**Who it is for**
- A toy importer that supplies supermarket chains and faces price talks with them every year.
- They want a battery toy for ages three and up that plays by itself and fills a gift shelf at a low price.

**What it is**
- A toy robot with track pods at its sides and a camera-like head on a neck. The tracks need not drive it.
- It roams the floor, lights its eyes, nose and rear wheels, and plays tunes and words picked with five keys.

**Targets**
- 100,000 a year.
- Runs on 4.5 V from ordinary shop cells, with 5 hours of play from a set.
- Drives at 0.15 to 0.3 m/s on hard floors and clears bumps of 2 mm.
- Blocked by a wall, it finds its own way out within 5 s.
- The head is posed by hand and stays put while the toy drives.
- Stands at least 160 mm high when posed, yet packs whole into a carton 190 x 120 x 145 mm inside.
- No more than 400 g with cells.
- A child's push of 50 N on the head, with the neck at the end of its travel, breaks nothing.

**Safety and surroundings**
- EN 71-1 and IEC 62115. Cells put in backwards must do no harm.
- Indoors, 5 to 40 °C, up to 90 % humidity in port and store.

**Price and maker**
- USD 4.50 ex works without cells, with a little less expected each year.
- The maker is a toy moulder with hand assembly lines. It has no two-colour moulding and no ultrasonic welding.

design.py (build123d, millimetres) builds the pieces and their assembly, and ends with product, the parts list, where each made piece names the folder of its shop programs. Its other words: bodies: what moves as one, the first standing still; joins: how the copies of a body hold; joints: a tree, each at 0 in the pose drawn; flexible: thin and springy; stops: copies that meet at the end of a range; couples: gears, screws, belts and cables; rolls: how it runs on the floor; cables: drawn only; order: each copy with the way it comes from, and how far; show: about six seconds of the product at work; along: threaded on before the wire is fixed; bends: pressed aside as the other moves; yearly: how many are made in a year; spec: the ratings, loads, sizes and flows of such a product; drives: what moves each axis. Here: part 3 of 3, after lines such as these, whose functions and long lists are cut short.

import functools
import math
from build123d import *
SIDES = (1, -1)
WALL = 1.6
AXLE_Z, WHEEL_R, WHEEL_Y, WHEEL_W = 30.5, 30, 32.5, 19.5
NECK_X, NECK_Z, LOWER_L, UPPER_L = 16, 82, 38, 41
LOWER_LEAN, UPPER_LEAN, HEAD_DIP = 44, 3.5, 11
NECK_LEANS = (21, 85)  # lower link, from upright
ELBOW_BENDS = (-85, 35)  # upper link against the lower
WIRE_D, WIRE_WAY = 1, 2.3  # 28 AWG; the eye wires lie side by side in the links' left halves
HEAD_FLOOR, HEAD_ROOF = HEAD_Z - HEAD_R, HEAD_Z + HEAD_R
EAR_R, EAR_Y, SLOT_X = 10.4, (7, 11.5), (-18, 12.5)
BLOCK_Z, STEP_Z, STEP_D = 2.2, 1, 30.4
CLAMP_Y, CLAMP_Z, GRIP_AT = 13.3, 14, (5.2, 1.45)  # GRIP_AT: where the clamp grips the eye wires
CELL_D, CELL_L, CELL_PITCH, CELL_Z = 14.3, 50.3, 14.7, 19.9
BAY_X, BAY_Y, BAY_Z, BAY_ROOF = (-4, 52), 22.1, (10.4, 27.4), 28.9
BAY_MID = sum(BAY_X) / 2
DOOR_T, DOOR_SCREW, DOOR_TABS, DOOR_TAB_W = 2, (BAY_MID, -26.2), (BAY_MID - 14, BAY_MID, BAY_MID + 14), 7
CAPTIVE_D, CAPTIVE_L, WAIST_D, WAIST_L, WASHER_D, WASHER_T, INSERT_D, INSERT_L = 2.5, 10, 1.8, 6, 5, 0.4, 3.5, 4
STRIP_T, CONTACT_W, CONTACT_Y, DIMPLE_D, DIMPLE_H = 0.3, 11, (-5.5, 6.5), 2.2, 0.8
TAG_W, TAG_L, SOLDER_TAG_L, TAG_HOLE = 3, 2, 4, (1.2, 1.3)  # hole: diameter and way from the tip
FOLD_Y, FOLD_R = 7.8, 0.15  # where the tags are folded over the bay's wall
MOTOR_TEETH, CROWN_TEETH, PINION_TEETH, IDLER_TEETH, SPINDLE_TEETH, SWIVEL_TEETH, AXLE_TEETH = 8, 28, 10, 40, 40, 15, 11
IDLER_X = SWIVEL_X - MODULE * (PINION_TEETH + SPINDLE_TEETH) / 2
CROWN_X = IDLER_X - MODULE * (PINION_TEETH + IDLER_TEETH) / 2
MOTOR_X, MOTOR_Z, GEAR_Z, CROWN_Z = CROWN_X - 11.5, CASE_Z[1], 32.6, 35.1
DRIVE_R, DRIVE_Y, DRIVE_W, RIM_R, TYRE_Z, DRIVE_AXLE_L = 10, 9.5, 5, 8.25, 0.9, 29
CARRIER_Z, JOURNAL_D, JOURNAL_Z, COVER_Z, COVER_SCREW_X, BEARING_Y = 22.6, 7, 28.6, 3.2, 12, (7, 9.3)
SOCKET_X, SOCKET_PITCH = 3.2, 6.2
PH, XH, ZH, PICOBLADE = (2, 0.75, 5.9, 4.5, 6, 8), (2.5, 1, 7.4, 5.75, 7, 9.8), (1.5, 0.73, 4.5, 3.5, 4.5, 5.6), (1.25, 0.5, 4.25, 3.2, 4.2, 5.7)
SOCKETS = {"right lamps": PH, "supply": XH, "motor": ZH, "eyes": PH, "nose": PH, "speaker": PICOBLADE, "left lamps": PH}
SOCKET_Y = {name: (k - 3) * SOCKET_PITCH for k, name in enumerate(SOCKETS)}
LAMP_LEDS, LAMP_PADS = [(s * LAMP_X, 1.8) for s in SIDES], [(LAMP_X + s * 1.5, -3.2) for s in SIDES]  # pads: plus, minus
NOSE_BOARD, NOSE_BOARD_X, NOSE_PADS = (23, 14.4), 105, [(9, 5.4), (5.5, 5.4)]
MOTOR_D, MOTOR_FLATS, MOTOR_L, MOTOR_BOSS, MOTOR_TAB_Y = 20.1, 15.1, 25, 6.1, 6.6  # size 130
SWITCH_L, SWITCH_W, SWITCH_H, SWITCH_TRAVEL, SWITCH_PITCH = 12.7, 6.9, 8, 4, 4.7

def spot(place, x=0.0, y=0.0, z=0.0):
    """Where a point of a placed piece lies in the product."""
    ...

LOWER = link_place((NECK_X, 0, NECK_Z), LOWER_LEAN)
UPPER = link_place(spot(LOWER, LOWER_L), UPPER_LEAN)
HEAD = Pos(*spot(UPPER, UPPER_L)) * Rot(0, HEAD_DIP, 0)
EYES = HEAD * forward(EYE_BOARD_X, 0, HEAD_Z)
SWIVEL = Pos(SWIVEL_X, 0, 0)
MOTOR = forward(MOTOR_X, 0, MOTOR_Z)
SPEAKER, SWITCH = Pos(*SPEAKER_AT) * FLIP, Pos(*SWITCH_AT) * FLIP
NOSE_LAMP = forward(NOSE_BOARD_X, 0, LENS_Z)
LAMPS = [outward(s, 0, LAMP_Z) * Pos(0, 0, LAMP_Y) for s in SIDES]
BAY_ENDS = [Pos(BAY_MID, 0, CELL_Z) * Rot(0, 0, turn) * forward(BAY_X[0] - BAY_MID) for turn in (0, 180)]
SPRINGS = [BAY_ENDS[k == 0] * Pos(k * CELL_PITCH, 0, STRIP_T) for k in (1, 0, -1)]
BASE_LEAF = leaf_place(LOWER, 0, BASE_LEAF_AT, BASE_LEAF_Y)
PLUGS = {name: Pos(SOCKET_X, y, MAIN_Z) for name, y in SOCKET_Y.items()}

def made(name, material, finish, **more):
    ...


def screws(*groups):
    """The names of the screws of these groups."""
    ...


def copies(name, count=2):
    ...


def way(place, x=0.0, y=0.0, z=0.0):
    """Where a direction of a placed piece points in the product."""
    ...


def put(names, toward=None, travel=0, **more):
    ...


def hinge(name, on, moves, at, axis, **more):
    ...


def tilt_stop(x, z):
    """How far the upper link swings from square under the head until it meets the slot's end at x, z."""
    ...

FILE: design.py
UP, DOWN, LEFT, RIGHT, AHEAD, ASTERN = [0, 0, 1], [0, 0, -1], [0, 1, 0], [0, -1, 0], [1, 0, 0], [-1, 0, 0]
HEAD_UP, HEAD_DOWN = way(HEAD, z=1), way(HEAD, z=-1)
NECK_RANGE = [lean - LOWER_LEAN for lean in NECK_LEANS]
ELBOW_RANGE = [bend + LOWER_LEAN - UPPER_LEAN for bend in ELBOW_BENDS]

HEAD_RANGE = [round(UPPER_LEAN - HEAD_DIP + swing, 1) for swing in (-tilt_stop(SLOT_X[0], HEAD_FLOOR), tilt_stop(SLOT_X[1], STEP_Z))]
WHITE, GREY, BLACK = "#f4f4f0 plastic", "#6f757a plastic", "#141416 plastic"
SMOKED, SMOKED_BLUE = "#2e2823 plastic", "#161c30 plastic"  # both are translucent, and the lamps shine through them
POM, NYLON, NATURAL = "acetal (POM)", "PA6", "#ece8dc plastic"
MOTOR_NAME = "small brushed DC motor 130, 6 V, 12500 rpm"
SWITCH_NAME = "slide switch SPDT, 12.7 x 6.9, 4 mm travel, lever 4, 2 A at 30 V"
PLUG_NAME = "JST PH 2-pin connector, socket and plug, 2 A"
OWN_PLUGS = {"Supply": ("JST XH 2-pin connector, socket and plug, 3 A", 0.3), "Motor": ("JST ZH 2-pin connector, socket and plug, 1 A", 0.08),
             "Speaker": ("Molex PicoBlade 2-pin connector, socket and plug, 1 A", 0.06)}  # name, grams
MAIN_SOCKETS, MAIN_PLUGS = ([*copies(half, 4), *(f"{name} {half.lower()}-1" for name in OWN_PLUGS)] for half in ("Socket", "Plug"))


def wire(colour, *through):
    return {"d": WIRE_D, "finish": colour + " plastic", "through": [list(point) for point in through]}


FOLD_RUN, FOLD_TOP, FOLD_PITCH = 33, 53, 6.2  # a lead's slack lies in four layers under the main board


def lead(socket, pole, *points):
    """A wire from a pole (-1 red, 1 black) of a plug on the main board through points and directions."""
    pitch, *_, mated = SOCKETS[socket]
    first = spot(PLUGS[socket], pole * pitch / 2, 0, -mated), DOWN
    return wire("red" if pole < 0 else "black", *[("frame", *point) if len(point) == 2 else point for point in (first, *points)])


def long_lead(socket, pole, *points, rear=-27):
    """A lead to the chassis, 140 long or more: it is plugged in with the shell lying on its side by the chassis, and then folded in."""
    y, r = SOCKET_Y[socket] + 0.6 * pole, FOLD_PITCH / 2
    folds = [([SOCKET_X - 4.5, y, FOLD_TOP], ASTERN)]
    for k, (x, s) in enumerate([(rear, -1), (rear + FOLD_RUN, 1), (rear, -1)]):
        z = FOLD_TOP - k * FOLD_PITCH
        folds += [([x, y, z], [s, 0, 0]), ([x + s * r, y, z - r], DOWN), ([x, y, z - 2 * r], [-s, 0, 0])]
    return lead(socket, pole, *folds, *points)


def eye_lead(pole):
    """Plugged at both ends. It snakes through the lower link and folds back in the upper one, which gives all three hinges their slack."""
    z = WIRE_WAY / 2 + 0.52 * pole
    lower = [(-1.3, 5.9, 1, -0.7), (3.5, 4.6, 1, 0.1), (9.5, 6, 1, 0), (14.5, 0, 0.4, -1), (20, -6, 1, 0), (28, -3.3, 1, 0.15)]
    upper = [(0, -6.6, 1, -0.1), (23, -6.6, 1, 0), (26.2, -3.4, 0, 1), (23, -0.2, -1, 0), (20, -0.2, -1, 0), (16.8, 3, 0, 1), (20, 6.2, 1, 0), (UPPER_L - 1, 4, 1, 0)]
    grip = GRIP_AT[0] + 0.55 * pole, GRIP_AT[1]
    return lead("eyes", pole, ([8, z, 54], AHEAD), ([NECK_X - 0.7, z, 54], AHEAD), ([NECK_X + 3.3, z, 58], UP), ([NECK_X + 3.3, z, 70], UP),
                *[(body, spot(link, x, y, z), way(link, u, v)) for body, link, rows in [("lower link", LOWER, lower), ("upper link", UPPER, upper)] for x, y, u, v in rows],
                ("upper link", spot(UPPER, UPPER_L + 8, 5.9 + 0.6 * pole, GRIP_AT[1]), way(UPPER, 1, 0.25)),
                ("head", spot(HEAD, *grip, CLAMP_Z + WALL / 2), HEAD_UP), ("head", spot(EYES, pole * PH[0] / 2, 0, -PH[5]), way(EYES, z=1)))


def lamp_lead(side, pole):
    """Both wires pass through one window."""
    x, y, z = spot(LAMPS[side < 0], *LAMP_PADS[pole > 0])
    return long_lead("left lamps" if side > 0 else "right lamps", pole, ([x - 4.5, side * 20, 36.5 - side * pole * 0.9], [1, side * 0.4, 0.3]),
                     ([x, side * 26, z], [0, side, 0]), ([x, y, z], [0, side, 0]), rear=-20)


MINUS_TAG, PLUS_TAG = (spot(end, CELL_PITCH, FOLD_Y + FOLD_R + STRIP_T, TAG_HOLE[1] - SOLDER_TAG_L - FOLD_R) for end in BAY_ENDS)
SPRUNG = ["End contact-1", "Bridge contact-2", "Bridge contact-1"]  # the plates that carry the three springs

product = {
    "name": "Bump-and-go toy robot with folding neck",
    "yearly": 100000,
    "pieces": {
        **made("Chassis", "ABS", BLACK),
        **made("Body shell", "ABS", WHITE),
        **made("Top trim", "ABS", GREY),
        **made("Window", "PS", SMOKED),
        **made("Key mat", "silicone", "#1688dc rubber"),
        **made("Nose lens", "PS", SMOKED),
        **made("Battery door", "ABS", BLACK),
        **made("End contact", "steel DC01", "nickel", set=True),
        **made("Bridge contact", "steel DC01", "nickel", set=True),
        **made("Cell spring", "spring steel", "nickel"),
        **made("Main board", "FR4", "green"),
        **made("Lamp board", "FR4", "green"),
        **made("Eye board", "FR4", "green"),
        **made("Nose board", "FR4", "green"),
        **made("Rear axle", "cold-heading steel C10C", "nickel"),
        **made("Rear wheel", "ABS", BLACK),
        **made("Wheel dome", "PC", SMOKED),
        **made("Left pod", "ABS", BLACK),
        **made("Right pod", "ABS", BLACK),
        **made("Left pod plate", "ABS", WHITE),
        **made("Right pod plate", "ABS", WHITE),
        **made("Gearbox base", NYLON, BLACK),
        **made("Gearbox lid", NYLON, BLACK),
        **made("Motor pinion", POM, NATURAL),
        **made("Crown gear", NYLON, NATURAL),
        **made("Idler gear", POM, NATURAL),
        **made("Spindle gear", NYLON, NATURAL),
        **made("Spindle", "cold-heading steel C10C", "nickel"),
        **made("Swivel pinion", POM, NATURAL),
        **made("Swivel carrier", POM, WHITE),
        **made("Swivel cover", POM, WHITE),
        **made("Drive axle", "cold-heading steel C10C", "nickel"),
        **made("Axle crown", NYLON, NATURAL),
        **made("Drive wheel", "PP", BLACK),
        **made("Tyre", "TPE", "black rubber"),
        **made("Lower link left", "ABS", GREY),
        **made("Lower link right", "ABS", GREY),
        **made("Neck hub", POM, NATURAL),
        **made("Click leaf", POM, GREY, flexible=True),
        **made("Upper link left", "ABS", WHITE),
        **made("Upper link right", "ABS", WHITE),
        **made("Head bottom", "ABS", WHITE),
        **made("Head top", "ABS", WHITE),
        **made("Head clamp", "ABS", WHITE),
        **made("Head core", "ABS", GREY),
        **made("Face", "PS", SMOKED_BLUE),
        "Motor": {"bought": MOTOR_NAME, "material": "steel", "finish": "zinc steel", "grams": 16.6},
        "Motor shaft": {"bought": MOTOR_NAME, "material": "steel", "finish": "steel", "grams": 0.27},
        "Switch body": {"bought": SWITCH_NAME, "material": "zinc steel", "finish": "zinc steel", "grams": 1.54},
        "Switch lever": {"bought": SWITCH_NAME, "material": "pom", "finish": "black plastic", "grams": 0.3},
        "Speaker": {"bought": "Mylar toy speaker, 28 mm round, 8 ohm, 0.5 W", "material": "zinc steel", "finish": "zinc steel", "grams": 5.5},
        "Socket": {"bought": PLUG_NAME, "material": "pa6", "finish": NATURAL, "grams": 0.15},
        "Plug": {"bought": PLUG_NAME, "material": "pa6", "finish": NATURAL, "grams": 0.15},
        **{f"{name} {half}": {"bought": sold_as, "material": "pa6", "finish": NATURAL, "grams": grams} for name, (sold_as, grams) in OWN_PLUGS.items() for half in ("socket", "plug")},
        "Door screw": {"bought": "captive pan head screw M2.5 x 10, waisted, 4 of thread, cross recess", "material": "zinc steel", "finish": "zinc steel", "grams": 0.55,
                       "threads": [{"male": True, "d": CAPTIVE_D, "pitch": 0.45, "from": [0, 0, -WAIST_L], "to": [0, 0, -CAPTIVE_L]}]},
        "Retaining washer": {"bought": "push-on retaining washer for M2.5 captive screws", "material": "spring steel", "finish": "steel", "grams": 0.05, "flexible": True},
        "Door insert": {"bought": "INSERT M2.5x4"},
        "Cell": {"bought": "CELL AA", "grams": 23},
        "Friction ring": {"bought": "ORING 7x1.5"},
        "Eye LED": {"bought": "LED 5", "finish": "#4aa8ff plastic"},
        "Red LED": {"bought": "LED 3", "finish": "#e02020 plastic"},
        "Blue LED": {"bought": "LED 3", "finish": "#2060ff plastic"},
        "Gear pin": {"bought": "ISO2338 2x16"},
        "Screw": {"bought": "TAPPING 2.2x6.5"},
        "Gearbox screw": {"bought": "TAPPING 2.2x9.5"},
    },
    "bodies": {
        "frame": ["Chassis-1"],
        "rear wheels": ["Rear axle-1", *copies("Rear wheel"), *copies("Wheel dome")],
        "swivel": ["Swivel carrier-1", "Swivel cover-1", *screws("swivel")],
        "drive wheels": ["Drive axle-1", "Axle crown-1", *copies("Drive wheel"), *copies("Tyre")],
        "spindle": ["Spindle-1", "Spindle gear-1", "Swivel pinion-1"],
        "idler": ["Idler gear-1"],
        "crown": ["Crown gear-1"],
        "rotor": ["Motor shaft-1", "Motor pinion-1"],
        "switch": ["Switch lever-1"],
        "lower link": ["Lower link left-1", "Lower link right-1", *copies("Neck hub"), *copies("Friction ring"), "Click leaf-2", *screws("lower", "hub")],
        "upper link": ["Upper link left-1", "Upper link right-1", *screws("upper")],
        "head": ["Head bottom-1", "Head top-1", "Head clamp-1", "Click leaf-3", *copies("Head core"), "Face-1",
                 "Eye board-1", *copies("Eye LED"), "Socket-5", "Plug-5", *screws("clamp", "head")],
    },
    "joins": [
        ["Window-1", "Body shell-1", "glue"],
        ["Nose lens-1", "Chassis-1", "glue"],
        ["Nose board-1", "Chassis-1", "glue"],
        ["Speaker-1", "Chassis-1", "glue"],
        ["Switch body-1", "Chassis-1", "glue"],
        *[[name, "Chassis-1", "stake"] for name in copies("End contact") + copies("Bridge contact")],
        *[[a, b, "solder"] for a, b in zip(copies("Cell spring", 3), SPRUNG)],
        *[[name, "Main board-1", "solder"] for name in MAIN_SOCKETS],
        *[[led, board_name, "solder"] for colour in ("Red LED", "Blue LED") for led, board_name in zip(copies(colour), copies("Lamp board"))],
        *[[name, "Eye board-1", "solder"] for name in [*copies("Eye LED"), "Socket-5"]],
        ["Door insert-1", "Chassis-1", "press"],
        ["Retaining washer-1", "Door screw-1", "snap"],
        *[[name, "Rear axle-1", "press"] for name in copies("Rear wheel")],
        *[[a, b, "snap"] for a, b in zip(copies("Wheel dome"), copies("Rear wheel"))],
        ["Left pod plate-1", "Left pod-1", "press"],
        ["Right pod plate-1", "Right pod-1", "press"],
        ["Motor pinion-1", "Motor shaft-1", "press"],
        ["Spindle gear-1", "Spindle-1", "press"],
        ["Swivel pinion-1", "Spindle-1", "press"],
        *[[name, "Drive axle-1", "press"] for name in ["Axle crown-1", *copies("Drive wheel")]],
        *[[a, b, "press"] for a, b in zip(copies("Tyre"), copies("Drive wheel"))],
    ],
    "joints": [
        hinge("swivel", "frame", "swivel", spot(SWIVEL, z=CARRIER_Z), UP),
        hinge("drive axle", "swivel", "drive wheels", spot(SWIVEL, z=DRIVE_R), LEFT),
        hinge("spindle", "frame", "spindle", spot(SWIVEL, z=GEAR_Z), UP),
        hinge("idler", "frame", "idler", [IDLER_X, 0, GEAR_Z], UP),
        hinge("crown", "frame", "crown", [CROWN_X, 0, CROWN_Z], UP),
        hinge("rotor", "frame", "rotor", spot(MOTOR), AHEAD),
        hinge("rear axle", "frame", "rear wheels", [0, 0, AXLE_Z], LEFT),
        hinge("neck", "frame", "lower link", spot(LOWER), LEFT, range=NECK_RANGE, holds_by=["Click leaf-1", "Lower link right-1"]),
        hinge("elbow", "lower link", "upper link", spot(UPPER), LEFT, range=ELBOW_RANGE, holds_by=["Click leaf-2", "Upper link right-1"]),
        hinge("head tilt", "upper link", "head", spot(HEAD), LEFT, range=HEAD_RANGE, holds_by=["Click leaf-3", "Upper link right-1"]),
        {"name": "power", "type": "slide", "on": "frame", "moves": "switch", "at": spot(SWITCH, z=SWITCH_H), "axis": AHEAD, "range": [0, SWITCH_TRAVEL]},
    ],
    "bends": [["Click leaf-1", "Lower link right-1"], ["Click leaf-2", "Upper link right-1"], ["Click leaf-3", "Upper link right-1"]],
    "stops": [
        *[{"joint": "neck", "at": at, "between": ["Lower link left-1", "Top trim-1"]} for at in NECK_RANGE],
        *[{"joint": "elbow", "at": at, "between": ["Upper link left-1", "Lower link left-1"]} for at in ELBOW_RANGE],
        *[{"joint": "head tilt", "at": at, "between": ["Head bottom-1", "Upper link left-1"]} for at in HEAD_RANGE],
    ],
    "couples": [  # the swivel is a differential: the spindle also turns once with each turn of the swivel
        {"follows": "spindle", "drive": "drive axle", "ratio": AXLE_TEETH / SWIVEL_TEETH, "between": ["Swivel pinion-1", "Axle crown-1"]},
        {"follows": "idler", "drive": "spindle", "ratio": -SPINDLE_TEETH / PINION_TEETH, "between": ["Idler gear-1", "Spindle gear-1"]},
        {"follows": "crown", "drive": "idler", "ratio": -IDLER_TEETH / PINION_TEETH, "between": ["Crown gear-1", "Idler gear-1"]},
        {"follows": "rotor", "drive": "crown", "ratio": -CROWN_TEETH / MOTOR_TEETH, "between": ["Motor pinion-1", "Crown gear-1"]},
    ],
    # On 4.5 V the motor gives 9400 rpm, 0.5 mN m running and 2.7 stalled; 41:1 at 65 % efficiency, 0.24 m/s
    "drives": [{"joint": "drive axle", "by": ["Motor-1", "Motor shaft-1"], "rated": 0.013, "peak": 0.07, "speed": 1370, "with": "swivel"}],
    "rolls": {"along": AHEAD, "wheels": [["rear axle", "Rear wheel-1"], ["drive axle", "Tyre-1"]], "driven_by": "drive axle"},
    # One rail, 4.5 V from three AA cells, 1.1 A with the motor stalled: plus tag, slide switch (the stop: it cuts everything), "supply" plug, Q5 against reversed cells, 1.1 A resettable fuse.
    # Motor, 0.2 A running and 0.75 A stalled: its own resettable fuse F2 (holds 0.25 A, trips at 0.5), transistor Q1 with its flyback diode, "motor" plug.
    # Speaker, 8 ohm, 0.25 A peak: Q4, pulsed by the voice chip, "speaker" plug.
    # Eyes, 20 mA: Q2, "eyes" plug, through both links to the eye board's socket. Wheel lamps, 2 x 25 mA, and three nose lamps, 22 mA: Q3, their three plugs. Five keys: the chip's inputs.
    "cables": [
        wire("red", ("frame", PLUS_TAG, UP), ("frame", [48, -21, 35], ASTERN), ("frame", [-6, -22, 34], ASTERN), ("frame", spot(SWITCH, z=-3), DOWN)),
        long_lead("supply", -1, ([-15, -14.5, 33], [1, -0.4, -0.2]), (spot(SWITCH, SWITCH_PITCH, 0, -3), DOWN)),
        long_lead("supply", 1, ([-18, -10, 32.5], [1, 0.7, -0.2]), ([-10, 8, 32.5], [0.3, 1, 0]), (MINUS_TAG, [0.2, 0.3, -1])),
        *[long_lead("motor", p, ([-2, SOCKET_Y["motor"] + 0.6 * p, 34.4], AHEAD), ([8, p * 5 - 1.6, 36], [1, 0.5 + p / 2, 0.5]), (spot(MOTOR, p * MOTOR_TAB_Y, 0, -MOTOR_L - 3), [1, 0, 1])) for p in SIDES],
        *[long_lead("speaker", p, (spot(SPEAKER, p * 1.4, -8.9, -3.8), DOWN)) for p in SIDES],
        *[long_lead("nose", p, ([-2, SOCKET_Y["nose"] + 0.6 * p, 34.4], AHEAD), ([22, 19.5 + 0.6 * p, 35], [1, 0.2, 0]), ([50, 20 + 0.6 * p, 37 + 0.5 * p], AHEAD),
                    ([92, 15 - p, 37 + 0.6 * p], [1, -0.3, -0.2]), (spot(NOSE_LAMP, *NOSE_PADS[p > 0]), AHEAD)) for p in SIDES],
        *[lamp_lead(s, p) for s in SIDES for p in SIDES],
        *[eye_lead(p) for p in SIDES],
    ],
    "order": [
        {"group": "axle", "steps": [
            put("Drive axle-1"), put("Axle crown-1", RIGHT, 20),
            put("Drive wheel-1", LEFT, 10), put("Drive wheel-2", RIGHT, 10), put("Tyre-1", LEFT, 10), put("Tyre-2", RIGHT, 10)]},
        {"group": "spindle", "steps": [put("Spindle-1"), put("Spindle gear-1", UP, 20)]},  # pressed down to the collar
        {"group": "motor", "steps": [put(["Motor-1", "Motor shaft-1"]), put("Motor pinion-1", AHEAD, 10)]},
        {"group": "drive unit", "steps": [
            put("Gearbox base-1"), put("@spindle", UP, 35), put("Swivel carrier-1", DOWN, 30),
            put("Swivel pinion-1", DOWN, 20),  # pressed home through the open carrier, with an anvil on the spindle's upper end
            put("@axle", DOWN, 20), put("Swivel cover-1", DOWN, 15), put(screws("swivel"), DOWN, 15), put(copies("Gear pin"), UP, 20),
            put("Idler gear-1", UP, 20), put("Crown gear-1", UP, 20), put("@motor", UP, 20), put("Gearbox lid-1", UP, 15), put(copies("Gearbox screw", 3), UP, 15)]},
        *[{"group": f"lamp {k}", "steps": [put(f"Lamp board-{k}"), put([f"Red LED-{k}", f"Blue LED-{k}"], out, 10)]} for k, out in ((1, LEFT), (2, RIGHT))],
        {"group": "eyes", "steps": [put("Eye board-1"), put(copies("Eye LED"), way(EYES, z=1), 10), put(["Socket-5", "Plug-5"], way(EYES, z=-1), 10)]},
        # the eye lead is laid into each link's left half before the link is closed
        {"group": "upper link", "steps": [put("Upper link left-1"), put("Upper link right-1", RIGHT, 15), put(screws("upper"), RIGHT, 20)]},
        {"group": "clamp", "steps": [put("Head clamp-1"), put("Click leaf-3", HEAD_DOWN, 10)]},  # the leaves are greased, which keeps them in their seats
        {"group": "right fork", "steps": [put("Lower link right-1"), put("Click leaf-2", LEFT, 15)]},
        *[{"group": f"hub {k}", "steps": [put(f"Neck hub-{k}"), put(f"Friction ring-{k}", inward, 10)]} for k, inward in ((1, RIGHT), (2, LEFT))],
        {"group": "neck", "steps": [
            put("Head bottom-1"), put("@upper link", path=[way(HEAD, z=7.6), way(UPPER, 60)]), put("@clamp", HEAD_UP, 20), put(screws("clamp"), HEAD_UP, 15),
            put("Head core-1", HEAD_UP, 20), put(["Face-1"], HEAD_UP, 25), put("@eyes", HEAD_UP, 25), put("Head core-2", HEAD_UP, 20), put("Head top-1", HEAD_UP, 25),
            put(screws("head"), HEAD_DOWN, 15), put("Lower link left-1", LEFT, 20), put("@right fork", RIGHT, 20), put(screws("lower"), RIGHT, 20)]},
        {"group": "trim", "steps": [
            put("Top trim-1"), put("Click leaf-1", way(BASE_LEAF, z=1), 30), put("@neck", way(LOWER, 1), 50), put("@hub 1", LEFT, 25), put("@hub 2", RIGHT, 25),
            put(screws("hub")[0], LEFT, 25), put(screws("hub")[1], RIGHT, 25)]},
        {"group": "board", "steps": [put("Main board-1"), put(MAIN_SOCKETS, DOWN, 10)]},
        {"group": "top", "steps": [
            put("Body shell-1"), put("Window-1", DOWN, 45), put("@trim", UP, 35), put(screws("trim"), DOWN, 55),
            put("Key mat-1", DOWN, 45), put("@board", DOWN, 40), put(screws("board"), DOWN, 40),
            put(MAIN_PLUGS, DOWN, 25)]},  # last of all, with the shell on its side by the finished chassis
        *[{"group": f"contact {k + 1}", "steps": [put(plate), put(f"Cell spring-{k + 1}", way(SPRINGS[k], z=1), 10)]} for k, plate in enumerate(SPRUNG)],
        put("Chassis-1"), put("Door insert-1", DOWN, 15),
        *[put(name, DOWN, 25) for name in ("@contact 1", "@contact 2", "@contact 3", "End contact-2")],
        put(["Switch body-1", "Switch lever-1"], UP, 55),
        put(["Speaker-1", "Nose board-1"], UP, 50),
        put("Nose lens-1", AHEAD, 10),
        put("@lamp 1", LEFT, 25), put("@lamp 2", RIGHT, 25), put(screws("lamp")[0], LEFT, 25), put(screws("lamp")[1], RIGHT, 25),
        put("@drive unit", UP, 70), put(screws("mount"), UP, 40),
        put("Rear axle-1", LEFT, 100), put("Rear wheel-1", LEFT, 25), put("Rear wheel-2", RIGHT, 25),  # pressed home between two rams on the bare hubs
        put("Wheel dome-1", LEFT, 15), put("Wheel dome-2", RIGHT, 15),
        put("Left pod-1", LEFT, 25), put(screws("pod")[:2], LEFT, 30), put("Left pod plate-1", LEFT, 10),
        put("Right pod-1", RIGHT, 25), put(screws("pod")[2:], RIGHT, 30), put("Right pod plate-1", RIGHT, 10),
        put("@top", UP, 45), put(screws("body"), DOWN, 55),
        put(copies("Cell", 3), DOWN, 30),  # each goes in tilted, its minus end first against the spring
        put("Retaining washer-1", DOWN, 15),  # washer and screw are on the door already, with the screw drawn back
        put("Battery door-1", [0, -0.94, -0.34], 30, turn={"at": [BAY_MID, BAY_Y + 0.2, BAY_Z[0] + DOOR_T], "axis": AHEAD, "angle": 20}),
        put("Door screw-1", DOWN, 15),
    ],
    "show": [
        {"move": {"power": SWITCH_TRAVEL}, "light": True, "seconds": 0.4},
        {"move": {"drive axle": 720}, "seconds": 1.8, "steady": True},
        {"move": {"swivel": 180, "neck": -20, "elbow": 20, "head tilt": -25}, "seconds": 0.8},
        {"move": {"drive axle": 1080, "neck": 38, "elbow": 38, "head tilt": -85}, "seconds": 1.6},
        {"move": {"drive axle": 1260, "neck": 0, "elbow": 0, "head tilt": 0}, "seconds": 1.4},
    ],
    "spec": {"size": [160, 105, 190], "grams": 350, "volts": 4.5},
}
